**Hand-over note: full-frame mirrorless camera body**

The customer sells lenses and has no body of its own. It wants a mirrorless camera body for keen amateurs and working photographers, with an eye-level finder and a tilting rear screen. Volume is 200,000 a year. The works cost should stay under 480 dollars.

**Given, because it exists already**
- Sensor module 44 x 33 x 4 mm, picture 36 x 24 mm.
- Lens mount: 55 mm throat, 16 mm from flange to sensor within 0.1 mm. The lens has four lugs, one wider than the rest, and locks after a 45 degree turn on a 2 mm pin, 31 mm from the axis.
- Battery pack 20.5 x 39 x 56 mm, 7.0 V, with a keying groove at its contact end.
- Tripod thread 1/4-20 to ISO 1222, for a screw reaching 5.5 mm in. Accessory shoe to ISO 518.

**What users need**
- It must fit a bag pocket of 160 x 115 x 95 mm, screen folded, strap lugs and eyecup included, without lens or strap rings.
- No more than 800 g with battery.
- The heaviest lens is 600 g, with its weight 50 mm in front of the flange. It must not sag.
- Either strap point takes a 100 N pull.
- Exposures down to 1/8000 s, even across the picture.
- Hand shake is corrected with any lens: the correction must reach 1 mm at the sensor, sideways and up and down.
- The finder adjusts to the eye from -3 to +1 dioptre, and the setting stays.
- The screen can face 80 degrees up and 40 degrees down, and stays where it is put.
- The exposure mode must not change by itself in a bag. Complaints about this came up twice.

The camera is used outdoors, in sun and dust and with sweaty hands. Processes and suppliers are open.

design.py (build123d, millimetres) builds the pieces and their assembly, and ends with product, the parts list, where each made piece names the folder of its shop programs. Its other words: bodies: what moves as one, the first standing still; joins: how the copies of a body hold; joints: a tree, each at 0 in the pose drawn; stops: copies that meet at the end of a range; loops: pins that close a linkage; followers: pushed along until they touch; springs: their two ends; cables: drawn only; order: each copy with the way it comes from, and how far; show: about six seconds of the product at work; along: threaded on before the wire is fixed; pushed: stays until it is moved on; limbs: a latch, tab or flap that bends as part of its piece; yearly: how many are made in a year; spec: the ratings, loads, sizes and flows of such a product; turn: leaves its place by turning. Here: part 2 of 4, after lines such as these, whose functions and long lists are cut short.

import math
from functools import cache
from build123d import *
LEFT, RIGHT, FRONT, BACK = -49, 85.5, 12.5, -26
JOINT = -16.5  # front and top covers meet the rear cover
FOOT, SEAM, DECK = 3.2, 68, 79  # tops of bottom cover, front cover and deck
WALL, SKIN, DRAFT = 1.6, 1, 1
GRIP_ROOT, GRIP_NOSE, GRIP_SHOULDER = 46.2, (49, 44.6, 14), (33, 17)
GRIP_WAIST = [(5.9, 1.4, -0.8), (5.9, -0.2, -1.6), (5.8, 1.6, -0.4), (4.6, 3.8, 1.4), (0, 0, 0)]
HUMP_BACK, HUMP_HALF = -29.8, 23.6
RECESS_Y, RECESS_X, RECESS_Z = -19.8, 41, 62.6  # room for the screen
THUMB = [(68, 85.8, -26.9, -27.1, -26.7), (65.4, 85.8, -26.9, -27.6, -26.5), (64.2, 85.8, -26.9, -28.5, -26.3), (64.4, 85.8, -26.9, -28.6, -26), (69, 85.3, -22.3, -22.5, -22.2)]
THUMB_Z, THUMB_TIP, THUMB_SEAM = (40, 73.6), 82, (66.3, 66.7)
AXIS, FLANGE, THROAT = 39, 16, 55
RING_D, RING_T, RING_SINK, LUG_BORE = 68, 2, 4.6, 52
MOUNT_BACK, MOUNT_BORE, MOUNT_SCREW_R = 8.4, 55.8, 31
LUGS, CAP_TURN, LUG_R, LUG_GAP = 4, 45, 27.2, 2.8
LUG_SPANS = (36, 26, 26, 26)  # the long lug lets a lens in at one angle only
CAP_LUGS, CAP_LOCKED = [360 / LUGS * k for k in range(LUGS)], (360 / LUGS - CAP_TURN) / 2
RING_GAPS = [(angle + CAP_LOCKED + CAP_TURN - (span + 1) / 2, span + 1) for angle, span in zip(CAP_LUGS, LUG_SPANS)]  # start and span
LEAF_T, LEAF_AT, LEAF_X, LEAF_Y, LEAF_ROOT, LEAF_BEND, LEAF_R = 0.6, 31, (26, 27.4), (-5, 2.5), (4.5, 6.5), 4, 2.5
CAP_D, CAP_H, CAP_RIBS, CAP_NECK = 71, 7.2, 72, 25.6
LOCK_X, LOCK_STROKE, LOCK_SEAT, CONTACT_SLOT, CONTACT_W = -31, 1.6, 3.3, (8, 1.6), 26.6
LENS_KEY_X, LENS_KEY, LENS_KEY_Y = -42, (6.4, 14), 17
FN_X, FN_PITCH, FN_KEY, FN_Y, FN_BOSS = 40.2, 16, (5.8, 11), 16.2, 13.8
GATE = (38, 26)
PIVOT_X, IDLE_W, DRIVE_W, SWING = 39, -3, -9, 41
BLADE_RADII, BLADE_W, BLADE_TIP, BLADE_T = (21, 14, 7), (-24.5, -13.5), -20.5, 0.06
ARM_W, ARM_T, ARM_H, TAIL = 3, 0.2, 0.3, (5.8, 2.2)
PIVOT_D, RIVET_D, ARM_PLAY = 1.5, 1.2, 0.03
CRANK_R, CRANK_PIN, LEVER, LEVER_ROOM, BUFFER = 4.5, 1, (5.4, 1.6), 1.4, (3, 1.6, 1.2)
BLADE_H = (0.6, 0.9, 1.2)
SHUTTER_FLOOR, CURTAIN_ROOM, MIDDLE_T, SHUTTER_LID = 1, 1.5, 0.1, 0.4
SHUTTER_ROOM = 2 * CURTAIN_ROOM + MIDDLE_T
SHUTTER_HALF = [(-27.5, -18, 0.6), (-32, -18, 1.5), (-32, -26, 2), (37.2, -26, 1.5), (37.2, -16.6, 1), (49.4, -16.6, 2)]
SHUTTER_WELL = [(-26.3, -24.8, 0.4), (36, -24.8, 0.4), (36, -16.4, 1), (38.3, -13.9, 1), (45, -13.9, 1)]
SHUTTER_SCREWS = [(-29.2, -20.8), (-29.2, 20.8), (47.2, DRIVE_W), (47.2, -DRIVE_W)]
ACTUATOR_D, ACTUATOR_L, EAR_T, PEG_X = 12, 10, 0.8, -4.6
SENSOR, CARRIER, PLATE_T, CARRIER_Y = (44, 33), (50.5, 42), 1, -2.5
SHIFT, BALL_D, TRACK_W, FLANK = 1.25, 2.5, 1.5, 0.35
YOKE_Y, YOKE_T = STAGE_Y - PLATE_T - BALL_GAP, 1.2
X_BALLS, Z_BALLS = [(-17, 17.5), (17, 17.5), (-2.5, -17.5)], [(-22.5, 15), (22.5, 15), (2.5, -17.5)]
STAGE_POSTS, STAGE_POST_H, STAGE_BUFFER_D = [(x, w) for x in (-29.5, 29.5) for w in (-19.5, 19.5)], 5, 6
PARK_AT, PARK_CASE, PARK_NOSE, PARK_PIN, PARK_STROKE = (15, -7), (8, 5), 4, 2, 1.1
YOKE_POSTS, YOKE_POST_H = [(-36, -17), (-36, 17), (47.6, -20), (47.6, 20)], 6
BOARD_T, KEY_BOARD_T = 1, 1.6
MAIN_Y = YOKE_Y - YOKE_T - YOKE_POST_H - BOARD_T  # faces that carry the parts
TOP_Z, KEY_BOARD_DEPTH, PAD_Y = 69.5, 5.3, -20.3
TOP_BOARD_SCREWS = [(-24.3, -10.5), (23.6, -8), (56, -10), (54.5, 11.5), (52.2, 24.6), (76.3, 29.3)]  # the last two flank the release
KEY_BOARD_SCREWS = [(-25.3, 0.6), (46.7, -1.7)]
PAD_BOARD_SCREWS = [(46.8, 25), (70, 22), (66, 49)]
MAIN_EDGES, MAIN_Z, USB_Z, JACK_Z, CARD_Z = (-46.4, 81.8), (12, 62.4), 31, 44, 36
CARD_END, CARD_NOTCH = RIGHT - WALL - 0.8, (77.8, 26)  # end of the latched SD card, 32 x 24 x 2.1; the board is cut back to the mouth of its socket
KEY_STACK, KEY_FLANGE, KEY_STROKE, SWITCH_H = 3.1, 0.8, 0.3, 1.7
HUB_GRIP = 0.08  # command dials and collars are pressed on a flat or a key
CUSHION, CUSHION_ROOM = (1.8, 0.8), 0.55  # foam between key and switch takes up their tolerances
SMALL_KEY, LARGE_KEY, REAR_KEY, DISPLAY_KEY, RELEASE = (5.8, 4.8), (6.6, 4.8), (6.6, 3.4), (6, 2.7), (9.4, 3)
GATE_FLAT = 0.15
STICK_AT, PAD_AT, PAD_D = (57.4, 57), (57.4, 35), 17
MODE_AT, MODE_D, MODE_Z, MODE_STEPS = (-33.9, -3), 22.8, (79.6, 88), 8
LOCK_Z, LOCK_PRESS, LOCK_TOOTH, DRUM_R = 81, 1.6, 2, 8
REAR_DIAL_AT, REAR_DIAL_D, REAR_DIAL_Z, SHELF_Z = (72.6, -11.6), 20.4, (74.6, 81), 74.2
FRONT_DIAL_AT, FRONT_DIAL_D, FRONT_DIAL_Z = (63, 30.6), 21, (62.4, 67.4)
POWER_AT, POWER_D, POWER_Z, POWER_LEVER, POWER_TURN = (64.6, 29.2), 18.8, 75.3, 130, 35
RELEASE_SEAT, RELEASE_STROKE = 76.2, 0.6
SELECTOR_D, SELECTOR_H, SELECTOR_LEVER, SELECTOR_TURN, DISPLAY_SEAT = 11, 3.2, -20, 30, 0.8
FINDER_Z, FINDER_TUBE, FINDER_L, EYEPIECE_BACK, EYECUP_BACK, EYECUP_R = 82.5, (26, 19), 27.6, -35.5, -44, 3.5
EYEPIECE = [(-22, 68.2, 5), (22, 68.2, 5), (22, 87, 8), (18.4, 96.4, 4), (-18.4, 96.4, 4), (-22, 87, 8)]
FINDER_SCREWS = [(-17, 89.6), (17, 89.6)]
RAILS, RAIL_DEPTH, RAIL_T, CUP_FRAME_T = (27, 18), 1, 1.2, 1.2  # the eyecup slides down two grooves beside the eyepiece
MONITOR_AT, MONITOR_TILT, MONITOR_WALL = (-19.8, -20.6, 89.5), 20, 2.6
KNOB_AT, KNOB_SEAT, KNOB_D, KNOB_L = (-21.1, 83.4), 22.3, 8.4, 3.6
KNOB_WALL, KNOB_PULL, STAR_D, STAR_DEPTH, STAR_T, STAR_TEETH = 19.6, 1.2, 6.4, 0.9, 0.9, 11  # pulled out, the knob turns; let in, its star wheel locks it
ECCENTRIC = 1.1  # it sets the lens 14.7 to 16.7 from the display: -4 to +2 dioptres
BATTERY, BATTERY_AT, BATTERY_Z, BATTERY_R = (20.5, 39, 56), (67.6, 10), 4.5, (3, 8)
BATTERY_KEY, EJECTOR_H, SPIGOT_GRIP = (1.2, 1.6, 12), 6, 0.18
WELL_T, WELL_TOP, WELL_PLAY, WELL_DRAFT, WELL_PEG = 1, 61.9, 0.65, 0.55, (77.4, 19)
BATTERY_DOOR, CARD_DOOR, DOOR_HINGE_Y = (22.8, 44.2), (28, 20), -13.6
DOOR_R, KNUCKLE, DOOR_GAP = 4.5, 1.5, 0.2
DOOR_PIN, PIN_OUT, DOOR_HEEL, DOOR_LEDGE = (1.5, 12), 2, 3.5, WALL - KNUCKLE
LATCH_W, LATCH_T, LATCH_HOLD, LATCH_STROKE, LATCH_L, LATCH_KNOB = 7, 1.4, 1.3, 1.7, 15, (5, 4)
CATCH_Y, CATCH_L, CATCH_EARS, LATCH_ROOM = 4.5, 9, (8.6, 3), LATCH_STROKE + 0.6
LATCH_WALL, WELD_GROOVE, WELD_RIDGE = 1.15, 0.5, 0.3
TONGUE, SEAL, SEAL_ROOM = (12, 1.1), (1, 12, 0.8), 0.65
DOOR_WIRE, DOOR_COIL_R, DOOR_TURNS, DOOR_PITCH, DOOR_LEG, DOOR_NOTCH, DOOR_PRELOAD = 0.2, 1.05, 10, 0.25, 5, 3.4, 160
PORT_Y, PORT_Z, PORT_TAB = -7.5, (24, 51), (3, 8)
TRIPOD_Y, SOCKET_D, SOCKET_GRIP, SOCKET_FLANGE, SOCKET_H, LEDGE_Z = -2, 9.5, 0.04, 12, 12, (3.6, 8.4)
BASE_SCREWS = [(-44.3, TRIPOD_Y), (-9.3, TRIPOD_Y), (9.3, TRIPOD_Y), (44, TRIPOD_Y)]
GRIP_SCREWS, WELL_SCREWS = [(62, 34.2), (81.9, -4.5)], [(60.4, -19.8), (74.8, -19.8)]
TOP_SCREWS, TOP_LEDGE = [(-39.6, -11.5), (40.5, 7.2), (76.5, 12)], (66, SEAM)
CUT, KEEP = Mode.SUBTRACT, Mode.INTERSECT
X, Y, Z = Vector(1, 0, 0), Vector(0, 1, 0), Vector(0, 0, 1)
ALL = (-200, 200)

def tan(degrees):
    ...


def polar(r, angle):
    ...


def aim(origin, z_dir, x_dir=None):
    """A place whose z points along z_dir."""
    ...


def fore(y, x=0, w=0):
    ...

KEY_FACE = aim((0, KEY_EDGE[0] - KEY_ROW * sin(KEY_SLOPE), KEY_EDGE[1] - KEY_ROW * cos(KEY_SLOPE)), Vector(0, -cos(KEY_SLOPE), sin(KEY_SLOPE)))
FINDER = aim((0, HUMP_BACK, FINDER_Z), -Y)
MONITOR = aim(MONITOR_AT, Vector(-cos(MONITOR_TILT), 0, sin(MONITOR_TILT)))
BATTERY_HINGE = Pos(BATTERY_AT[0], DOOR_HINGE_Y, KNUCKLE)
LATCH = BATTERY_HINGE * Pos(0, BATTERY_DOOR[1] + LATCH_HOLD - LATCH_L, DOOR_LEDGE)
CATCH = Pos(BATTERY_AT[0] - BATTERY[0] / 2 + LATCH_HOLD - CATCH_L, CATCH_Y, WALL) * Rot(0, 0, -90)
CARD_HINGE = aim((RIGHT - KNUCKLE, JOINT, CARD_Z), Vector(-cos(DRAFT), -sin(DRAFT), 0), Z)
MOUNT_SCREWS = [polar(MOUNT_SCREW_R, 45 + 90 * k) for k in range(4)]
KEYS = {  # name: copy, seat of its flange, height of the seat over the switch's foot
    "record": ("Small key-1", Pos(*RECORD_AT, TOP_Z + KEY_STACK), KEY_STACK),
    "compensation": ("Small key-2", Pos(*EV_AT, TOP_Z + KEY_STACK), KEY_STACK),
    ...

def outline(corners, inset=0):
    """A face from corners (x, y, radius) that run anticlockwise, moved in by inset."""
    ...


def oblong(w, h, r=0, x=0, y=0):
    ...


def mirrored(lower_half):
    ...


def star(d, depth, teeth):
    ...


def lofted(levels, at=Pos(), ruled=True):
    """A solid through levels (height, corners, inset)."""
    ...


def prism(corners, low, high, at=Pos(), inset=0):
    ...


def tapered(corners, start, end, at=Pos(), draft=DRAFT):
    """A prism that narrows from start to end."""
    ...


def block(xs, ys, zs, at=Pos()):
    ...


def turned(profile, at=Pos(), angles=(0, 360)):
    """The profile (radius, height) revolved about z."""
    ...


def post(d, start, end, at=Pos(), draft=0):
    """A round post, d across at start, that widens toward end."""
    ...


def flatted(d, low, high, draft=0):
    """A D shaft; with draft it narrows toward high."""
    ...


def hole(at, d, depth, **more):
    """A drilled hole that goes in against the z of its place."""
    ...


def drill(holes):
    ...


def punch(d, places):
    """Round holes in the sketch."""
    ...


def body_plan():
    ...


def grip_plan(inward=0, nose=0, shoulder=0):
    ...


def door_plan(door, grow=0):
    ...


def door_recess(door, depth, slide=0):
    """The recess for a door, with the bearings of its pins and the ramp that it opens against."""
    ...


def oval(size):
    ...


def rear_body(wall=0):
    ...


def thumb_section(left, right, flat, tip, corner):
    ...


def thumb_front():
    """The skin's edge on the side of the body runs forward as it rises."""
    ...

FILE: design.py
def make_thumb_skin():
    """It rises from the back to a flared tip, and runs out over the shoulder under the rear dial."""
    step = (THUMB_Z[1] - THUMB_Z[0]) / (len(THUMB) - 1)
    with BuildPart() as skin:
        add(lofted([(THUMB_Z[0] + k * step, thumb_section(*sizes), 0) for k, sizes in enumerate(THUMB)], ruled=False))
        add([rear_body(), thumb_front()], mode=CUT)
    return skin.part

def base_plan():
    back = [(LEFT, JOINT), (LEFT + 1.4, RECESS_Y), (RECESS_X, RECESS_Y), (RECESS_X, BACK), (RIGHT - 0.3, BACK, 3), (RIGHT, JOINT)]
    return [*back, *grip_plan(*GRIP_WAIST[0])[2:], (GRIP_ROOT + GRIP_WAIST[0][0], FRONT), body_plan()[3]]


def make_bottom_cover():
    plan, slot, ears = base_plan(), LATCH_W / 2 + 0.15, CATCH_EARS[0] / 2 + 0.2
    with BuildPart() as cover:
        add(lofted([(0, plan, 0.9), (1, plan, 0.1), (FOOT, plan, 0)]))
        add(prism(plan, WALL + 0.4, FOOT, inset=2.2) - block((46, 99), ALL, ALL), mode=CUT)
        for xs, y in (((-41, 41), RECESS_Y + WALL + 0.1), ((-38, -13), FRONT - WALL - 1.1), ((13, 41), FRONT - WALL - 1.1)):  # lips inside the other covers
            add(block(xs, (y, y + 1), (1, FOOT + 1)))
        add(BATTERY_HINGE * door_recess(BATTERY_DOOR, DOOR_LEDGE), mode=CUT)
        add(prism(oblong(BATTERY_DOOR[0] + 2 * (DOOR_GAP + PIN_OUT), DOOR_PIN[0] + 0.2), -0.1, 3, BATTERY_HINGE), mode=CUT)
        add(prism(battery_plan(WELL_PLAY), WALL, FOOT), mode=CUT)
        add([block((-slot, slot), (-LATCH_ROOM, length + 0.2), (0, 3), at) for at, length in ((LATCH, LATCH_L), (CATCH, CATCH_L))], mode=CUT)
        add(block((-ears, ears), (-LATCH_STROKE, CATCH_EARS[1]), (0, 3), CATCH), mode=CUT)
        add(post(SOCKET_FLANGE + 0.6, 1, LEDGE_Z[0] - 0.05, Pos(0, TRIPOD_Y)))  # takes the pull of the tripod's screw
        add(post(SOCKET_D + 0.3, 0, LEDGE_Z[0], Pos(0, TRIPOD_Y)), mode=CUT)
        for at in BASE_SCREWS:
            add(post(4.2, 1, LEDGE_Z[0], Pos(*at)))
            add(post(6.2, FOOT, 1, Pos(*at)))
            add(turned([(0, 0), (2.15, 0), (2.1, WALL), (1.1, WALL), (1.1, 5), (0, 5)], Pos(*at)), mode=CUT)
        for at in GRIP_SCREWS + WELL_SCREWS:
            add(turned([(0, 0), (1.8, 0), (1.8, WALL), (1, WALL), (1, 5), (0, 5)], Pos(*at)), mode=CUT)
    return cover.part


def battery_plan(grow=0):
    """The pack is rounder in front."""
    corners = oblong(BATTERY[0] + 2 * grow, BATTERY[1] + 2 * grow, 0, *BATTERY_AT)
    return [(*corner, BATTERY_R[k // 2] + grow) for k, corner in enumerate(corners)]


BATTERY_END = Pos(*BATTERY_AT, BATTERY_Z + BATTERY[2])
BATTERY_GROOVE = BATTERY_END * Pos(0, -BATTERY[1] / 2)


def make_battery():
    """A groove at the end with the contacts passes a rib of the well, so that the pack goes in one way only."""
    w, depth, length = BATTERY_KEY
    with BuildPart() as battery:
        add(prism(battery_plan(), BATTERY_Z, BATTERY_Z + BATTERY[2]))
        add(block((-w / 2 - 0.9, w / 2 + 0.9), (0, depth + 0.6), (-length - 1, 0), BATTERY_GROOVE), mode=CUT)
    return battery.part

def well_bore():
    """The room for the pack, and the pocket of the spring that throws it out; its last coil is stretched over a spigot."""
    r = (BATTERY_SPRING["outer"] + SPIGOT_GRIP) / 2 - BATTERY_SPRING["wire"]
    spigot = turned([(0, EJECTOR_H - 2), (r - 0.4, EJECTOR_H - 2), (r, EJECTOR_H - 1), (r, EJECTOR_H), (0, EJECTOR_H)], BATTERY_END)
    pocket = post(BATTERY_SPRING["outer"] + 0.4, EJECTOR_H, 0, BATTERY_END, 2) - spigot
    return tapered(battery_plan(WELL_PLAY), FOOT, WELL_TOP - WELL_T, draft=WELL_DRAFT) + pocket


def hook_room():
    return block((-LATCH_W / 2 - 0.3, LATCH_W / 2 + 0.3), (CATCH_L - 2.7 - LATCH_STROKE, CATCH_L), (0, BATTERY_Z - WALL + 0.3), CATCH)


def make_battery_well():
    """It stands on the base by a screwed flange, and a second flange covers the catch; a post with a peg holds its top under a ledge of the front cover."""
    half, (key_w, key_depth, key_l), base = BATTERY_DOOR[0] / 2, BATTERY_KEY, FOOT - KNUCKLE
    with BuildPart() as well:
        add(tapered(battery_plan(WELL_PLAY + WELL_T), FOOT, WELL_TOP, draft=WELL_DRAFT))
        add(block((-half - 2.2, half + 2.2), (-8.3, 5), (base, base + WELL_T), BATTERY_HINGE))
        add(block((-5, 5), (-LATCH_ROOM, CATCH_L - 2.4), (FOOT - WALL, FOOT - WALL + WELL_T), CATCH))
        add(tapered(oblong(2.6, 7, 1, *WELL_PEG), WELL_TOP - 1, TOP_LEDGE[0] - 0.15))
        add(post(2, TOP_LEDGE[0] - 1, TOP_LEDGE[1] - 0.2, Pos(*WELL_PEG)))
        add(post(BATTERY_SPRING["outer"] + 2 * WELL_T + 0.4, EJECTOR_H + WELL_T, 0.8, BATTERY_END, DRAFT))
        add(post(3.4, EJECTOR_H - 2 + WELL_T, EJECTOR_H + WELL_T, BATTERY_END, 3), mode=CUT)  # cores the spigot
        for sign in (-1, 1):  # keepers over the door's pins
            add(block((sign * (half + 0.4), sign * (half + PIN_OUT)), (-0.7, 0.7), (DOOR_PIN[0] / 2 + 0.1, 2), BATTERY_HINGE))
        for at in WELL_SCREWS:
            add(post(3.8, FOOT, 7.5, Pos(*at)))
            add(post(1.4, FOOT, 7.5, Pos(*at)), mode=CUT)
        add(well_bore(), mode=CUT)
        add(tapered(oblong(key_w, 2 * key_depth, 0.4), 1, -key_l, BATTERY_GROOVE, WELL_DRAFT) & block(ALL, (-WELL_T, 9), ALL, BATTERY_GROOVE))
        add(hook_room(), mode=CUT)
        add(prism(oblong(10, 5, 0, BATTERY_AT[0], -4), WELL_TOP - 2, WELL_TOP), mode=CUT)
    return well.part


def spring_notch():
    """A slider's origin is at its tail, where its spring lies in a notch."""
    half = LATCH_SPRING["outer"] / 2 + 0.15
    return block((-half, half), (0, LATCH_SPRING["fitted_length"] - LATCH_ROOM), (0, 9))


def make_battery_catch():
    """The pack pushes its ramp aside on the way in; then its hook holds the pack when the door is open."""
    tip, top = CATCH_L, BATTERY_Z - WALL
    with BuildPart() as catch:
        add(prism([(0, 0), (tip - 2.3, 0), (tip, top - 0.3), (tip, top), (tip - 2.4, top), (tip - 2.4, LATCH_T), (0, LATCH_T)], -LATCH_W / 2, LATCH_W / 2, Plane.YZ.location))
        add(block((-CATCH_EARS[0] / 2, CATCH_EARS[0] / 2), (0, CATCH_EARS[1]), (0, LATCH_T)))
        add(spring_notch(), mode=CUT)
    return catch.part


def latch_knob(play=0, travel=0):
    w, length = LATCH_KNOB
    return oblong(w + 2 * play, length + travel, 1, 0, LATCH_L - 3.5 - (length + travel) / 2)


def make_door_latch():
    """Its knob lies in a slot of the door, with a groove for the fingernail; its bevel lets the door be pushed shut."""
    with BuildPart() as latch:
        add(prism([(0, 0), (LATCH_L, 0), (LATCH_L, 0.3), (LATCH_L - LATCH_T + 0.3, LATCH_T), (0, LATCH_T)], -LATCH_W / 2, LATCH_W / 2, Plane.YZ.location))
        add(prism(latch_knob(), 0.1 - WALL, 0))
        add(prism(latch_knob(), -WALL, 0.7 - WALL, inset=1.2), mode=CUT)
        add(spring_notch(), mode=CUT)
    return latch.part


def latch_room(wall=0):
    half = LATCH_W / 2 + 0.15 + wall
    return block((-half, half), (-LATCH_ROOM - wall, LATCH_L - 2.8), (-WELD_GROOVE, LATCH_T + 0.2 + wall))


def make_latch_cover():
    """It guides the latch and seats its spring; two ridges melt as its rim is welded into a groove of the door by ultrasound."""
    corner, ridge = latch_room(LATCH_WALL / 2).bounding_box().max, [(-WELD_RIDGE, 0), (0, -WELD_RIDGE), (WELD_RIDGE, 0)]
    with BuildPart() as cover:
        add(latch_room(LATCH_WALL))
        add(latch_room(), mode=CUT)
        add([prism(ridge, -corner.Y, LATCH_ROOM, Pos(sign * corner.X, 0, -WELD_GROOVE) * Plane.XZ.location) for sign in (-1, 1)])
    return cover.part


def door_holes(door, notch=0):
    """The pins are shut in between the ends of these holes and of their bearings."""
    return [hole(aim((sign * (door[0] / 2 - short), 0, 0), X * sign), DOOR_PIN[0] + 0.1, DOOR_PIN[1] - PIN_OUT - short) for sign, short in ((-1, notch), (1, 0))]


def door_leaf(door):
    return prism(door_plan(door), -KNUCKLE, DOOR_LEDGE) + post(2 * KNUCKLE, -door[0] / 2, door[0] / 2, aim((0, 0, 0), X))


def battery_door_moulding():
    at = BATTERY_HINGE.inverse() * LATCH
    return door_leaf(BATTERY_DOOR) - prism(latch_knob(0.15, LATCH_STROKE), -WALL, 0, at) - at * (latch_room(LATCH_WALL) - latch_room())


def make_battery_door():
    with BuildPart() as door:
        add(battery_door_moulding())
        drill(door_holes(BATTERY_DOOR))
    return door.part


def card_door_moulding():
    (w, length), (tongue_w, tongue_t), tip = CARD_DOOR, TONGUE, CARD_DOOR[1] + LATCH_HOLD
    tongue = [(length - 2.5, 0), (tip - 0.3, 0), (tip, 0.3), (tip, tongue_t), (length - 1.5, tongue_t)]
    with BuildPart() as door:
        add(door_leaf(CARD_DOOR))
        add(prism(tongue, -tongue_w / 2, tongue_w / 2, Pos(0, 0, DOOR_LEDGE) * Plane.YZ.location))
        add(block((-w / 2, DOOR_NOTCH - w / 2), (-KNUCKLE, KNUCKLE + 0.1), ALL), mode=CUT)  # room for the spring
        for k in range(3):  # grooves for the thumb
            add(prism(oblong(w - 12, 1, 0.4, 0, length - 5 - 2 * k), -KNUCKLE, 0.3 - KNUCKLE), mode=CUT)
    return door.part


def make_card_door():
    with BuildPart() as door:
        add(card_door_moulding())
        drill(door_holes(CARD_DOOR, DOOR_NOTCH))
    return door.part


DOOR_SPRING = CARD_HINGE * Pos(0.5 - CARD_DOOR[0] / 2)
LEG_SLOPE = math.degrees(math.atan2(DOOR_COIL_R, DOOR_LEG) - math.asin((DOOR_LEDGE + DOOR_WIRE / 2) / math.hypot(DOOR_COIL_R, DOOR_LEG)))
COIL_L = DOOR_PITCH * (DOOR_TURNS + LEG_SLOPE / 180)
LEGS = [Pos(x) * Rot(-sign * LEG_SLOPE, 0, 0) * aim((0, 0, DOOR_COIL_R), Y * sign) for x, sign in ((COIL_L, -1), (0, 1))]


def make_door_spring():
    """Its legs press on the insides of the rear cover and the card door, and swing this open with about 0.7 N mm."""
    inner, outer, half = DOOR_COIL_R - DOOR_WIRE / 2, DOOR_COIL_R + DOOR_WIRE / 2 + 0.01, DOOR_WIRE / 2 + 0.01
    with BuildPart() as spring:
        add(turned([(inner - 0.01, -half), (outer, -half), (outer, COIL_L + half), (inner - 0.01, COIL_L + half)], aim((0, 0, 0), X)))
        add([post(DOOR_WIRE, 0, DOOR_LEG, at) for at in LEGS])
    return spring.part


def make_port_flap():
    """A plug that is squeezed into its opening, and bends open on a tail behind the wall; its tab stands clear of the rear cover, for a fingernail."""
    tail, (reach, width) = (PORT_Z[0] + 1, PORT_Z[0] + 7), PORT_TAB
    with BuildPart() as flap:
        add(block((0, WALL), (JOINT - 0.3, PORT_Y), (PORT_Z[0] - 0.3, PORT_Z[1] + 0.3), Pos(LEFT)))
        add(prism([(0, -reach), (0, reach + 1), (-1.2, 1), (-1.2, -reach)], -width / 2, width / 2, Pos(LEFT, JOINT, sum(PORT_Z) / 2)))
        add(block((WALL + 0.2, WALL + 1.2), (PORT_Y - 1.5, PORT_Y + 5), tail, Pos(LEFT)))
        add(block((WALL, WALL + 0.2), (PORT_Y - 1.5, PORT_Y), tail, Pos(LEFT)))
    return flap.part


SOCKET_HOLE = hole(Rot(180, 0, 0), 5.1, 9.1, tap=6.35, pitch=1.27, tap_depth=7)  # 1/4-20 UNC (ISO 1222)


def make_tripod_socket():
    r, flange = (SOCKET_D + SOCKET_GRIP) / 2, SOCKET_FLANGE / 2
    with BuildPart() as socket:
        add(turned([(0, 0), (r - 0.4, 0), (r, 0.4), (r, LEDGE_Z[1]), (flange, LEDGE_Z[1]), (flange, SOCKET_H), (0, SOCKET_H)]))
        drill([SOCKET_HOLE])
    return socket.part


# ---------------------------------------------------------------- lens mount

def make_bayonet_ring():
    with BuildPart() as ring:
        add(turned([(LUG_BORE / 2, -RING_T), (RING_D / 2, -RING_T), (RING_D / 2, -0.3), (RING_D / 2 - 0.3, 0), (LUG_BORE / 2, 0)]))
        with BuildSketch():
            for start, span in RING_GAPS:
                SlotArc(Edge.make_circle(LUG_BORE / 2, start_angle=start, end_angle=start + span), THROAT - LUG_BORE)
        extrude(amount=RING_T, dir=-Z, mode=CUT)
        drill([hole(Pos(*at), 2.2, 3, countersink=RING_SINK) for at in MOUNT_SCREWS] + [hole(Pos(LOCK_X), 2.1, 3)])
    return ring.part


def mount_spring_flat(tip=LEAF_Y[0]):
    with BuildSketch() as flat:
        Circle(RING_D / 2 - 0.1)
        Circle(MOUNT_BORE / 2 + 0.9, mode=CUT)
        with PolarLocations(0, LUGS, LEAF_AT):
            add(outline([(LEAF_X[0], tip), (LEAF_X[1], tip), (LEAF_X[1], LEAF_ROOT[0]), (30, LEAF_ROOT[0]), (30, LEAF_ROOT[1]), (LEAF_X[0], LEAF_ROOT[1])]))
        punch(2.3, MOUNT_SCREWS + [(LOCK_X, 0)])
    return flat.sketch


def make_mount_spring():
    """A flat ring whose four leaves are bent back onto the lugs of the lens, and draw it on with about 22 N."""
    straight = LEAF_Y[1] - LEAF_Y[0] - math.radians(LEAF_BEND) * (LEAF_R + LEAF_T / 2)
    with BuildPart() as spring:
        extrude(mount_spring_flat(LEAF_Y[1]), LEAF_T)
        for k in range(LUGS):
            centre = Rot(0, 0, LEAF_AT + 360 / LUGS * k) * aim((0, LEAF_Y[1], -LEAF_R), X, Z)
            add(turned([(LEAF_R, LEAF_X[0]), (LEAF_R + LEAF_T, LEAF_X[0]), (LEAF_R + LEAF_T, LEAF_X[1]), (LEAF_R, LEAF_X[1])], centre, (0, LEAF_BEND)))
            add(block((LEAF_R, LEAF_R + LEAF_T), (0, straight), LEAF_X, centre * Rot(0, 0, LEAF_BEND)))
    return spring.part


def pin_groove():
    return turned([(-LOCK_X - 1.4, -1), (-LOCK_X + 1.4, -1), (-LOCK_X + 1.4, 1.3), (-LOCK_X - 1.4, 1.3)], angles=(177.5 - CAP_LOCKED - CAP_TURN, 182.5 - CAP_LOCKED))


def make_body_cap():
    r, low = CAP_D / 2, -LUG_GAP - 1.2
    with BuildPart() as cap:  # the groove in its face keeps the wall even
        add(turned([(0, CAP_H - 1.8), (23.8, CAP_H - 1.8), (24.1, low), (CAP_NECK - 0.05, low), (CAP_NECK, 0), (r - 0.5, 0), (r - 0.6, CAP_H - 1), (r - 1.6, CAP_H),
                    (32.2, CAP_H), (32, 2.8), (27.2, 2.8), (27, CAP_H), (0, CAP_H)]))
        with BuildSketch(Plane.YZ.offset(r - 1)):
            Polygon((-1.05, 0), (1.05, 0), (0.95, CAP_H - 1.2), (-0.95, CAP_H - 1.2), align=None)
        grip_rib = extrude(amount=1, mode=Mode.PRIVATE) & post(CAP_D - 0.2, CAP_H, 0, draft=0.8)
        with PolarLocations(0, CAP_RIBS):
            add(grip_rib)
        for angle, span in zip(CAP_LUGS, LUG_SPANS):
            add(turned([(25, low), (LUG_R, low), (LUG_R, -LUG_GAP), (25, -LUG_GAP)], angles=(angle - span / 2, angle + span / 2)))
        add(pin_groove(), mode=CUT)
    return cap.part


LENS_KEY_H, LENS_KEY_TAIL = LENS_KEY_Y - MOUNT_BACK, YOKE_Y + LOCK_STROKE - MOUNT_BACK


def make_lock_pin():
    """The lens release is moulded round its neck."""
    with BuildPart() as pin:
        add(turned([(0, 0), (1, 0), (1, 1), (0.75, 1), (0.75, 1.8), (1, 1.8), (1, 11.8), (0.8, 12), (0, 12)]))
    return pin.part


LOCK_PIN = Pos(LOCK_X - LENS_KEY_X, 0, -LOCK_SEAT)


def make_lens_release():
    """The button, with the arm that carries the lock pin and the tube that holds the spring."""
    reach = LOCK_X - LENS_KEY_X
    with BuildPart() as key:
        add(lofted([(0, oval(LENS_KEY), 0), (LENS_KEY_H - 2.6, oval(LENS_KEY), 0.06), (LENS_KEY_H, oval(LENS_KEY), 0.9)]))
        add(prism([(-3.2, -8, 2), (3.4, -8, 2), (reach + 2.1, -2.1, 2), (reach + 2.1, 2.1, 2), (3.4, 8, 2), (-3.2, 8, 2)], -WALL, 0))
        add(post(5.4, LENS_KEY_TAIL, -1, draft=0.6))
        add(post(3.9, -4.5, -1, Pos(reach), 0.6))
        add(LOCK_PIN * make_lock_pin(), mode=CUT)
        add(post(3.3, LENS_KEY_H - 1.6, LENS_KEY_TAIL, draft=0.55), mode=CUT)
        for y in (-4.4, 4.4):
            add(post(2.6, LENS_KEY_H - 1.8, -WALL, Pos(0, y), 0.6), mode=CUT)
    return key.part


def make_lens_contacts():
    with BuildPart() as contacts:
        add(turned([(19.5, 0), (23.5, 0), (23.5, 1.4), (19.5, 1.4)], angles=(235, 305)))
        for k in range(-5, 6):
            add(post(1, 0, 2.6, Pos(*polar(21.5, 270 + 6 * k))))
    return contacts.part


def make_cable_sleeve():
    w, h = CONTACT_SLOT
    with BuildPart() as sleeve:
        with BuildSketch():
            SlotOverall(w - 0.06, h - 0.06)
            SlotOverall(w - 0.9, h - 0.9, mode=CUT)
        extrude(amount=WALL + 0.3)
    return sleeve.part


# ---------------------------------------------------------------- shutter

def buffers():
    """Where the lever of each actuator meets rubber at the ends of its swing."""
    x, y, _ = Vector(LEVER[0] - 0.3, (LEVER[1] + BUFFER[0]) / 2).rotate(Axis.Z, SWING)
    return [(PIVOT_X + x, sign * (DRIVE_W + end * y)) for sign in (1, -1) for end in (1, -1)]


def make_shutter_frame():
    """It carries the pivots of all four arms; their tips stand in the cover and place it."""
    top = SHUTTER_FLOOR + SHUTTER_ROOM
    with BuildPart() as frame:
        with BuildSketch():
            add(outline(mirrored(SHUTTER_HALF)))
            RectangleRounded(*GATE, 0.6, mode=CUT)
            punch(1.8, SHUTTER_SCREWS)
        extrude(amount=SHUTTER_FLOOR + CURTAIN_ROOM)
        add(prism(mirrored(SHUTTER_WELL), SHUTTER_FLOOR, top), mode=CUT)
        for at in buffers():
            add(post(BUFFER[1], top + SHUTTER_LID + BUFFER[2], 0, Pos(*at), 0.55))
        for sign, shoulder in ((1, SHUTTER_FLOOR + ARM_H - 0.03), (-1, top - ARM_H - ARM_T - 0.03)):
            for w in (sign * IDLE_W, sign * DRIVE_W):
                add(post(PIVOT_D, 0, top + SHUTTER_LID, Pos(PIVOT_X, w)))
                add(post(2.4, 0, shoulder, Pos(PIVOT_X, w)))
    return frame.part


def make_middle_plate():
    """It keeps the two curtains apart."""
    with BuildPart() as plate:
        with BuildSketch():
            add(outline(mirrored(SHUTTER_HALF)))
            RectangleRounded(*GATE, 0.6, mode=CUT)
            add(outline(oblong(8, 30.6, 1, PIVOT_X + 1.6)), mode=CUT)
            punch(1.8, SHUTTER_SCREWS)
        extrude(amount=MIDDLE_T)
    return plate.part


def make_shutter_cover():
    with BuildPart() as cover:
        with BuildSketch():
            add(outline(mirrored(SHUTTER_HALF)))
            RectangleRounded(*GATE, 0.6, mode=CUT)
            punch(1.8, SHUTTER_SCREWS)
            punch(BUFFER[1] + 0.2, buffers())
            punch(PIVOT_D + 0.1, [(x, sign * w) for x, w in ((PIVOT_X, IDLE_W), (PIVOT_X, DRIVE_W), (PIVOT_X + PEG_X, DRIVE_W)) for sign in (1, -1)])
            with Locations((PIVOT_X, DRIVE_W), (PIVOT_X, -DRIVE_W)):
                SlotArc(Edge.make_circle(CRANK_R, start_angle=-SWING, end_angle=SWING), CRANK_PIN + 0.5, mode=CUT)
        extrude(amount=SHUTTER_LID)
    return cover.part


ARM_EYES = [(0, PIVOT_D + ARM_PLAY), *[(r, RIVET_D + ARM_PLAY) for r in BLADE_RADII]]


def arm_flat(driven, stock=0):
    with BuildSketch() as flat:
        with Locations((BLADE_RADII[0] / 2, 0)):
            SlotCenterToCenter(BLADE_RADII[0], ARM_W)
        if driven:
            add(outline(oblong(*TAIL, 1, -TAIL[0] / 2)))
            with Locations((-CRANK_R, 0)):
                SlotCenterToCenter(0.3, CRANK_PIN + 0.06, mode=CUT)
        for r, d in ARM_EYES:
            punch(d - stock, [(r, 0)])
    return flat.sketch


def make_arm(driven):
    with BuildPart() as arm:
        extrude(arm_flat(driven), ARM_T, dir=Z)
    return arm.part


def blade_pin(k):
    """Where blade k hangs on the idle arm when the curtain is stacked."""
    return Vector(PIVOT_X, IDLE_W) + Vector(*polar(BLADE_RADII[k], 180 + SWING))


def make_blade(k):
    pin = blade_pin(k)
    tip, low, high = BLADE_TIP - pin.X, BLADE_W[0] - pin.Y, BLADE_W[1] - pin.Y
    root = [(1.8, high, 1)] if high > 1.8 else [(1.8, 1.8, 1.5), (-1.8, 1.8, 1), (-3.5, high, 1)]
    with BuildPart() as blade:
        with BuildSketch():
            add(outline([(tip, low, 0.8), (1.8, low, 1), *root, (tip, high, 0.8)]))
            punch(0.9, [(0, 0), (0, DRIVE_W - IDLE_W)])
        extrude(amount=BLADE_T)
    return blade.part


def make_rivet(k):
    """A spacer rivet as set: the arm turns between its head and its collar."""
    low, high, play = BLADE_H[k], BLADE_H[k] + BLADE_T, 0.02
    with BuildPart() as rivet:
        add(turned([(0, 0.04), (1, 0.04), (1, ARM_H - play), (RIVET_D / 2, ARM_H - play), (RIVET_D / 2, ARM_H + ARM_T + play), (0.9, ARM_H + ARM_T + play), (0.9, low), (0.45, low),
                    (0.45, high), (0.7, high), (0.7, high + 0.1), (0, high + 0.1)]))
    return rivet.part


def make_actuator():
    reach = SHUTTER_SCREWS[2][0] - PIVOT_X
    with BuildPart() as actuator:
        with BuildSketch():
            with Locations((reach / 2, 0)):
                SlotCenterToCenter(reach, 4)
            punch(1.8, [(reach, 0)])
        extrude(amount=-EAR_T)
        add(post(ACTUATOR_D, -ACTUATOR_L, 0))
        add(post(PIVOT_D, 0, SHUTTER_LID, Pos(PEG_X)))
        add(block((-2, 4.4), ALL, (-LEVER_ROOM, 0)), mode=CUT)
        add(post(2 * LEVER[0] + 0.5, -LEVER_ROOM, 0) & block((0, 9), ALL, ALL), mode=CUT)
        add(post(1.66, -5, 0), mode=CUT)
    return actuator.part


def make_actuator_shaft():
    """The rotor, with its lever and drive pin."""
    length, width = LEVER
    with BuildPart() as shaft:
        add(post(1.6, -5, -0.2))
        add(prism(oblong(length + 1.2, width, 0.3, length / 2 - 0.6), 0.2 - LEVER_ROOM, -0.2))
        add(post(CRANK_PIN, -0.2, SHUTTER_LID + SHUTTER_ROOM - 0.1, Pos(CRANK_R)))
    return shaft.part

# ---------------------------------------------------------------- sensor stage

# A ball rolls between two slots, on flanks that are ground to 45 degrees: places, direction, length, height of the ball's face
CARRIER_TRACKS = [(Z_BALLS, 90, 2 * SHIFT, PLATE_T)]
FRAME_TRACKS = [(Z_BALLS, 90, SHIFT, 0), (X_BALLS, 0, 2 * SHIFT, PLATE_T)]
YOKE_TRACKS = [(X_BALLS, 0, SHIFT, 0)]


def slots(tracks):
    for places, angle, length, _ in tracks:
        with Locations(*places):
            SlotCenterToCenter(length, TRACK_W, rotation=angle, mode=CUT)


def make_track_plate(flat, thickness, tracks):
    with BuildPart() as plate:
        extrude(flat, thickness, dir=Z)
        for places, angle, length, z in tracks:
            with BuildSketch(Plane.XY.offset(z)):
                with Locations(*places):
                    SlotCenterToCenter(length, TRACK_W + 2 * FLANK, rotation=angle)
            extrude(amount=-FLANK if z else FLANK, taper=45, mode=CUT)
    return plate.part


def carrier_flat():
    """Its notched corners meet the rubber on the four posts, and the pin of the parking lock stands in its hole."""
    (x, w), (post_x, post_w) = (size / 2 for size in CARRIER), STAGE_POSTS[-1]
    ear_x, ear_w = post_x + SHIFT + 0.5, post_w - STAGE_BUFFER_D / 2 - SHIFT
    with BuildSketch() as flat:
        add(outline(mirrored([(-ear_x, -ear_w, 0.5), (-x, -ear_w, 1), (-x, -w, 0.5), (x, -w, 0.5), (x, -ear_w, 1), (ear_x, -ear_w, 0.5)])))
        slots(CARRIER_TRACKS)
        punch(PARK_PIN + 0.2, [PARK_AT])
    return flat.sketch


def stage_frame_flat():
    with BuildSketch() as flat:
        RectangleRounded(CARRIER[0] - 0.5, CARRIER[1], 2)
        RectangleRounded(39, 29, 2, mode=CUT)
        slots(FRAME_TRACKS)
    return flat.sketch


def yoke_flat():
    with BuildSketch() as flat:
        add(outline(mirrored([(-45.5, -4, 1.5), (-39.6, -6, 1.5), (-39.6, -23.4, 2), (50.7, -23.4, 2)])))
        slots(YOKE_TRACKS)
        punch(2.2, YOKE_POSTS + STAGE_POSTS)
        punch(PARK_NOSE + 0.1, [PARK_AT])
    return flat.sketch


def make_carrier():
    return make_track_plate(carrier_flat(), PLATE_T, CARRIER_TRACKS)


def make_stage_frame():
    return make_track_plate(stage_frame_flat(), PLATE_T, FRAME_TRACKS)


def make_yoke():
    return make_track_plate(yoke_flat(), YOKE_T, YOKE_TRACKS)


def make_front_yoke():
    """It keeps the carrier from leaving its balls in a knock; the sensor stays clear of its window."""
    with BuildPart() as yoke:
        with BuildSketch():
            RectangleRounded(65, 46, 3)
            RectangleRounded(*(size + 2 * (SHIFT + 1) for size in SENSOR), 1, mode=CUT)
            punch(2.2, STAGE_POSTS)
        extrude(amount=PLATE_T)
    return yoke.part


PARK = fore(YOKE_Y - YOKE_T, *PARK_AT)
PARK_REACH = CARRIER_Y - 0.2 - YOKE_Y + YOKE_T


def make_parking_lock():
    with BuildPart() as lock:
        add(post(PARK_CASE[0], -PARK_CASE[1], 0))
        add(post(PARK_NOSE, 0, PARK_REACH - PARK_STROKE - 0.4))
        add(post(PARK_PIN + 0.06, -3 - PARK_STROKE, PARK_REACH), mode=CUT)
    return lock.part


def make_parking_pin():
    r = PARK_PIN / 2
    with BuildPart() as pin:
        add(turned([(0, -3), (r, -3), (r, PARK_REACH - 0.3), (r - 0.3, PARK_REACH), (0, PARK_REACH)]))
    return pin.part


def make_coil():
    with BuildPart() as coil:
        with BuildSketch():
            RectangleRounded(13, 10, 3.5)
            RectangleRounded(6.5, 3.5, 1, mode=CUT)
        extrude(amount=1.3)
    return coil.part


def make_slab(w, h, t, r=0):
    with BuildPart() as slab:
        add(prism(oblong(w, h, r), 0, t))
    return slab.part


def make_disc(d, t):
    with BuildPart() as disc:
        add(post(d, 0, t))
    return disc.part


def make_nut():
    with BuildPart() as nut:
        with BuildSketch():
            RegularPolygon(2, 6, major_radius=False)
            Circle(1, mode=CUT)
        extrude(amount=1.6)
    return nut.part


def make_standoff(height, stud):
    with BuildPart() as standoff:
        with BuildSketch():
            RegularPolygon(1.75, 6, major_radius=False)
        extrude(amount=height)
        add(post(2, -stud, 0))
        add(post(2, height - 4, height), mode=CUT)
    return standoff.part


# ---------------------------------------------------------------- boards

def make_board(corners, screws, d, windows=(), thickness=BOARD_T):
    with BuildPart() as board:
        with BuildSketch():
            add(outline(corners))
            punch(d, screws)
            for at, size in windows:
                punch(size, [at])
        extrude(amount=thickness)
    return board.part


MAIN_BOARD = aim((0, MAIN_Y + BOARD_T, 0), -Y)  # its plugs and its processor face the rear cover
TOP_BOARD = Pos(0, 0, TOP_Z - BOARD_T)
KEY_BOARD = KEY_FACE * Pos(0, 0, -KEY_BOARD_DEPTH - KEY_BOARD_T)
PAD_BOARD = aim((0, PAD_Y + BOARD_T, 0), -Y)


def make_main_board():
    (left, right), (low, high) = MAIN_EDGES, MAIN_Z
    mouth, below, above = CARD_NOTCH[0], CARD_Z - CARD_NOTCH[1] / 2, CARD_Z + CARD_NOTCH[1] / 2
    corners = [(left, 15.4), (-41, 15.4), (-41, low), (right, low), (right, below), (mouth, below), (mouth, above), (right, above),
               (right, 56.3), (78, 56.3), (78, high), (-41, high), (-41, 56.3), (left, 56.3)]
    return make_board([(*corner, 1) for corner in corners], [(x, AXIS + w) for x, w in YOKE_POSTS], 2.2)


def make_top_board():
    corners = [(-42, -8.4, 1), (-36, -8.4, 1), (-36, -15.2, 1), (64.5, -15.2, 1), (65.5, -16.3, 1), (82.5, -16.3, 1), (82.2, 31.2, 14.5), (51.4, 41.2, 11.5), (48.2, 4, 1), (-42, 4, 1)]
    return make_board(corners, TOP_BOARD_SCREWS, 1.8, [(TOP_SCREWS[2], 5.6)])


def make_key_board():
    corners = [(-44.5, -3.6, 1), (62.5, -3.6, 1), (62.5, 4, 1), (24.2, 4, 1), (24.2, -0.7, 0.6), (-23.8, -0.7, 0.6), (-23.8, 4, 1), (-44.5, 4, 1)]
    return make_board(corners, KEY_BOARD_SCREWS, 1.8, thickness=KEY_BOARD_T)


def make_pad_board():
    return make_board(oblong(32, 53.5, 2, 59.7, 35.3), PAD_BOARD_SCREWS, 1.8)


# ---------------------------------------------------------------- keys and dials

def make_key(size, stem=KEY_STACK - SWITCH_H - CUSHION_ROOM):
    """A domed, cored button; its origin is the top of its flange."""
    r, h, draft = size[0] / 2, size[1], 0.012 * size[1]
    with BuildPart() as key:
        with BuildSketch(Plane.XZ):
            with BuildLine():
                Polyline((0, h), (0, -stem), (0.9, -stem), (1, h - 1.4), (r - 1 - draft, h - 1.4), (r - 1, -KEY_FLANGE), (r + 0.6, -KEY_FLANGE), (r + 0.6, 0), (r, 0), (r - draft, h - 0.6), (r - 0.3, h - 0.3))
                TangentArc((0, h), (r - 0.3, h - 0.3), tangent=(1, 0))
            make_face()
        revolve(axis=Axis.Z)
    return key.part


def make_ringed_key(size, stem):
    """A key that stands in a turning ring; a flat on its flange keeps the gate's mark clear of this."""
    return make_key(size, stem) - block((size[0] / 2 + GATE_FLAT, 9), ALL, ALL)


def make_display_key():
    return make_ringed_key(DISPLAY_KEY, KEYS["display"][2] - SWITCH_H - CUSHION_ROOM)


def make_release():
    return make_ringed_key(RELEASE, RELEASE_SEAT - TOP_Z - SWITCH_H - RELEASE_STROKE + KEY_STROKE)


def make_function_key():
    h, plan = FN_Y - MOUNT_BACK - KEY_STACK, oval(FN_KEY)
    with BuildPart() as key:
        add(lofted([(0, plan, 0), (h - 2, plan, 0.05), (h, plan, 1)]))
        add(prism(plan, -KEY_FLANGE, 0, inset=-0.6))
        add(lofted([(-KEY_FLANGE, plan, 1), (h - 1.8, plan, 1.07)]), mode=CUT)
        add(post(1.7, SWITCH_H + CUSHION_ROOM - KEY_STACK, h - 1, draft=DRAFT))
    return key.part


def make_switch(w, h, height, shaft):
    """The case of a bought switch or encoder."""
    with BuildPart() as case:
        add(prism(oblong(w, h), 0, height))
        add(post(shaft + 0.06, 0.3, height), mode=CUT)
    return case.part


def make_shaft(d, case, top):
    """The D shaft of a bought encoder or switch."""
    with BuildPart() as shaft:
        add(post(d, 0.3, case))
        add(flatted(d, case, top))
    return shaft.part


def make_ring_switch(d, bore, height, tube):
    with BuildPart() as case:
        add(post(d, 0, height))
        add(post(tube + 0.06, 0.5, height), mode=CUT)
        add(post(bore, 0, height), mode=CUT)
    return case.part


def make_ring_rotor(tube, case, top):
    with BuildPart() as rotor:
        add(post(tube, 0.5, top))
        add(block((0, tube / 2 + 0.8), (-0.6, 0.6), (case + 0.3, case + 1.8)))
        add(post(tube - 2, 0, top), mode=CUT)
    return rotor.part


def knurled(d, depth, teeth, low, high):
    """Straight teeth that rise from a plain band."""
    return lofted([(low, star(d - 0.06, depth, teeth), 0), (high, star(d - 2 * (high - low) * tan(1.5), depth, teeth), 0)]) + post(d, low, low + 1)


MODE_CASE, ENCODER_CASE, NAV_CASE, NAV_TOP = 5, 2.9, 1.8, 5  # heights of the bought switches


def make_mode_dial():
    """Its origin is on the board, as for all dials."""
    r, (low, top), seat = MODE_D / 2, (z - TOP_Z for z in MODE_Z), LOCK_Z - LOCK_PRESS - TOP_Z
    with BuildPart() as dial:
        add(knurled(MODE_D, 0.45, 64, low, top - 1.2))
        add(turned([(0, low), (r - 0.6, low), (r - 0.7, top - 0.4), (r - 1, top), (5.4, top), (4.2, top - 0.7), (0, top - 0.7)]))
        add(post(MODE_D - 4.6, top - 2, low, draft=1.5), mode=CUT)
        add(post(8, MODE_CASE + 0.5, top - 1.5, draft=0.8))
        add(flatted(6.04, 0, seat), mode=CUT)
        add(flatted(5.94, seat, top - 2.4, 0.6), mode=CUT)
        add(post(5, 0, top), mode=CUT)
        add(tapered(oblong(5, LOCK_TOOTH + 0.25, 0, -2.5), MODE_CASE, LOCK_Z - TOP_Z + 3.3, draft=0.6), mode=CUT)
    return dial.part


LOCK_H, LOCK_SHOULDER, LOCK_POCKET = MODE_Z[1] - LOCK_Z + LOCK_PRESS, MODE_Z[1] - LOCK_Z - 2.4, 6  # pressed, it lies flush with the dial


def make_lock_button():
    with BuildPart() as button:
        add(flatted(5.7, 0, LOCK_SHOULDER, DRAFT))
        add(turned([(0, 0), (2.4, 0), (2.4, LOCK_SHOULDER), (2.35, LOCK_H - 0.3), (2.1, LOCK_H), (0, LOCK_H)]) & flatted(5.7, 0, LOCK_H, DRAFT))
        add(block((-5.9, 0), (-LOCK_TOOTH / 2, LOCK_TOOTH / 2), (0, 1.2)))  # stands in a notch of the cover
        add(block((-3.9, 0), (-LOCK_TOOTH / 2, LOCK_TOOTH / 2), (0, 3)))  # bears in the slot of the dial's hub
        add(post(2.6, LOCK_POCKET, 0, draft=DRAFT), mode=CUT)
    return button.part


def make_rear_dial():
    r, (low, top) = REAR_DIAL_D / 2, (z - TOP_Z for z in REAR_DIAL_Z)
    with BuildPart() as dial:
        add(knurled(REAR_DIAL_D, 0.45, 56, low, top - 1.2))
        add(turned([(0, low), (r - 0.6, low), (r - 0.7, top - 0.4), (r - 1, top), (0, top)]))
        add(post(REAR_DIAL_D - 4.4, top - WALL, low, draft=1.5), mode=CUT)
        add(post(6.4, ENCODER_CASE + 0.5, top - 1, draft=0.8))
        add(flatted(4 - HUB_GRIP, 0, top - WALL), mode=CUT)
    return dial.part


def make_front_dial():
    low, top = (TOP_Z - BOARD_T - z for z in reversed(FRONT_DIAL_Z))
    with BuildPart() as dial:
        add(knurled(FRONT_DIAL_D, 0.45, 56, low, top))
        add(post(FRONT_DIAL_D - 4.4, top - WALL, low, draft=1.5), mode=CUT)
        add(post(6.4, ENCODER_CASE + 0.3, top))
        add(flatted(4 - HUB_GRIP, 0, top), mode=CUT)
    return dial.part


POWER_CASE, POWER_TUBE, SELECTOR_CASE, SELECTOR_TUBE = 2.8, 11, 1.9, 7.5


def make_power_collar():
    r, low, seat, grips = POWER_D / 2, POWER_Z - TOP_Z + 0.2, RELEASE_SEAT - TOP_Z, (POWER_TUBE - HUB_GRIP) / 2
    with BuildPart() as collar:
        add(turned([(0, POWER_CASE + 0.2), (6.55, POWER_CASE + 0.2), (6.6, low), (r, low), (r, low + 1.1), (6, low + 2.8), (0, low + 2.8)]))
        add(lofted([(low, oblong(5, 5.4, 0.8, 8), 0), (low + 3.4, oblong(4.4, 4, 0.8, 7.8), 0), (low + 3.9, oblong(4.4, 4, 0.8, 7.8), 0.5)]) - post(POWER_D + 9, 0, low + 0.9).cut(post(POWER_D, 0, 20)))
        add(prism(oblong(2.2, 1.2, 0.4, 8.1), low + 3.6, low + 5), mode=CUT)
        add(turned([(0, 0), (grips, 0), (grips, seat - 1.4), (grips - 0.03, seat), (0, seat)]), mode=CUT)
        add(turned([(0, 0), (RELEASE[0] / 2 + 0.15, 0), (RELEASE[0] / 2 + 0.15, low + 2.2), (5.5, low + 2.8), (0, low + 2.8)]), mode=CUT)
        add(block((0, 9), (-0.6, 0.6), (0, POWER_CASE + 1.8)), mode=CUT)
    return collar.part


def make_selector():
    r, low = SELECTOR_D / 2, KEY_BOARD_DEPTH + 0.15
    top = KEY_BOARD_DEPTH + SELECTOR_H
    with BuildPart() as selector:
        add(turned([(0, SELECTOR_CASE + 0.2), (4.75, SELECTOR_CASE + 0.2), (4.8, low), (r, low), (r - 0.15, top - 0.4), (r - 0.6, top), (0, top)]))
        add(lofted([(low, oblong(5, 3.6, 1, 5.8), 0), (top - 0.6, oblong(5, 3.6, 1, 5.8), 0.4)]))
        add(post(SELECTOR_TUBE - HUB_GRIP, 0, KEY_BOARD_DEPTH + DISPLAY_SEAT), mode=CUT)
        add(post(DISPLAY_KEY[0] + 0.3, 0, top), mode=CUT)
        add(block((0, 9), (-0.6, 0.6), (0, SELECTOR_CASE + 1.8)), mode=CUT)
    return selector.part


def make_stick():
    with BuildPart() as stick:
        add(turned([(0, NAV_CASE + 0.7), (2.2, NAV_CASE + 0.7), (2.2, 6.4), (3.3, 6.4), (3.2, 8.2), (2.7, 8.8), (2, 8.8), (0, 8.4)]))
        add(flatted(2.04, 0, 7), mode=CUT)
    return stick.part


def make_pad():
    r = PAD_D / 2
    with BuildPart() as pad:
        add(turned([(0, NAV_CASE + 0.7), (2.2, NAV_CASE + 0.7), (2.2, 5.2), (r - 1.4, 5.2), (r - 1.4, 4.2), (r, 4.2), (r - 0.1, 6.6), (r - 0.8, 7.1), (4, 6.5), (3.6, 6.9), (0, 6.9)]))
        add(flatted(2.04, 0, NAV_TOP), mode=CUT)
    return pad.part


# ---------------------------------------------------------------- finder and shoe

EYEPIECE_PLAN = [(x, z - FINDER_Z, r) for x, z, r in EYEPIECE]
EYEPIECE_DEPTH, FINDER_PLATE, CELL_L = HUMP_BACK - EYEPIECE_BACK, 1.5, 8
CELL_AT, KNOB_W, PIN_TIP = HUMP_BACK - KNOB_AT[0], KNOB_AT[1] - FINDER_Z, 8.9
RAIL_END = EYEPIECE_DEPTH + CUP_FRAME_T + 0.1 + RAIL_T


def finder_bore(inset=0):
    return lofted([(z, oblong(*FINDER_TUBE, 2), 1.3 + inset + (z + FINDER_L) * tan(0.55)) for z in (-FINDER_L, 0)])


def rail_grooves(reach=0):
    return [block((sign * (RAILS[0] / 2 - RAIL_DEPTH), sign * (RAILS[0] / 2 + 1 + reach)), (-9.5, 9.5), (EYEPIECE_DEPTH, RAIL_END - RAIL_T)) for sign in (-1, 1)]


def make_finder_housing():
    """The eyepiece frame, with the tube that runs into the hump and the rails for the eyecup."""
    (w, h), (x, y, z) = FINDER_TUBE, (FINDER.inverse() * MONITOR * Pos(0, 0, -MONITOR_WALL - KEY_STACK)).position
    with BuildPart() as housing:
        add(tapered(EYEPIECE_PLAN, 0, EYEPIECE_DEPTH, draft=3))
        add(lofted([(FINDER_PLATE, EYEPIECE_PLAN, 1.8), (EYEPIECE_DEPTH, EYEPIECE_PLAN, 1.7)]), mode=CUT)
        add(lofted([(FINDER_PLATE, oblong(*RAILS, 1), -0.1), (RAIL_END, oblong(*RAILS, 1), 0)]))
        add(tapered(oblong(22.6, 15.6, 2), RAIL_END, FINDER_PLATE), mode=CUT)
        add(rail_grooves(), mode=CUT)
        add(lofted([(0, oblong(w, h, 2), -0.25), (-FINDER_L, oblong(w, h, 2), 0)]))
        add(tapered(oblong(3, 3.6, 0, 1.5 + z * tan(0.55)), 0, z - 2.2, Pos(x, y) * Rot(0, 0, -MONITOR_TILT), 0.55))  # seat of the monitor switch
        add(finder_bore(), mode=CUT)
        add(tapered(oblong(10, 18, 0, PIN_TIP + 4.3, KNOB_W + 6.6), -FINDER_L, CELL_AT + 2.4, draft=0.55), mode=CUT)  # way of the eccentric
        add(prism(oblong(19, 13, 2), 0, FINDER_PLATE), mode=CUT)
        for x, z in FINDER_SCREWS:
            add(post(1.8, 0, FINDER_PLATE, Pos(x, z - FINDER_Z)), mode=CUT)
    return housing.part


def cell_slot():
    return block((PIN_TIP - 0.5, 20), (KNOB_W - 2.2, 20), (-0.85, 0.85))


def make_lens_cell():
    with BuildPart() as cell:
        add(Pos(0, 0, -CELL_AT) * finder_bore(0.12) & block(ALL, ALL, (-CELL_L / 2, CELL_L / 2)))
        add(lofted([(-CELL_L / 2, oblong(17.2, 13.2, 1), -0.1), (CELL_L / 2 - 1.2, oblong(17.2, 13.2, 1), 0)]), mode=CUT)
        add(prism(oblong(15.4, 11.4, 1), 0, CELL_L), mode=CUT)
        add(cell_slot(), mode=CUT)
    return cell.part


def make_eyecup_frame():
    """A fork that rides in the grooves of the housing; it shows as the groove in front of the rubber."""
    with BuildPart() as frame:
        add(prism(EYEPIECE_PLAN, 0, CUP_FRAME_T, inset=1.1))
        add(prism(oblong(RAILS[0] - 2 * RAIL_DEPTH + 0.3, 40, 0, 0, RAILS[1] / 2 - 20), 0, CUP_FRAME_T), mode=CUT)
    return frame.part


def make_eyecup():
    """Its back presses on the end of the rails, and a step clicks in under them."""
    depth, rails = EYEPIECE_BACK - EYECUP_BACK, RAIL_END - EYEPIECE_DEPTH
    with BuildPart() as cup:
        add(prism(EYEPIECE_PLAN, CUP_FRAME_T, depth, inset=0.5))
        fillet(cup.faces().sort_by(Axis.Z)[-1].edges(), EYECUP_R)
        add(prism(oblong(*RAILS, 1), 0, rails - 0.2, inset=-0.2), mode=CUT)
        add(prism(oblong(RAILS[0] + 0.4, 20, 0, 0, -10), 0, rails - 0.6), mode=CUT)
        add(lofted([(0, oblong(21.4, 15, 3), 0), (depth, oblong(32, 19, 6), 0)]), mode=CUT)
    return cup.part


def make_eccentric():
    """Its origin is on the inside of the hump's wall; its shoulder meets this when the knob is pulled out."""
    seat, wall = -KNOB_SPRING["fitted_length"], KNOB_SEAT - KNOB_WALL
    with BuildPart() as shaft:
        add(turned([(0, seat - 1.2), (3.1, seat - 1.2), (3.1, seat), (2.3, seat), (2.26, -KNOB_PULL), (1.82, -KNOB_PULL), (1.78, wall), (0, wall)]))
        add(flatted(3.56, wall, wall + 3) & turned([(0, wall), (2, wall), (2, wall + 2), (1.6, wall + 3), (0, wall + 3)]))  # with a lead-in
        add(post(1.56, PIN_TIP - KNOB_WALL, seat - 1, Pos(0, ECCENTRIC), 0.55))
    return shaft.part
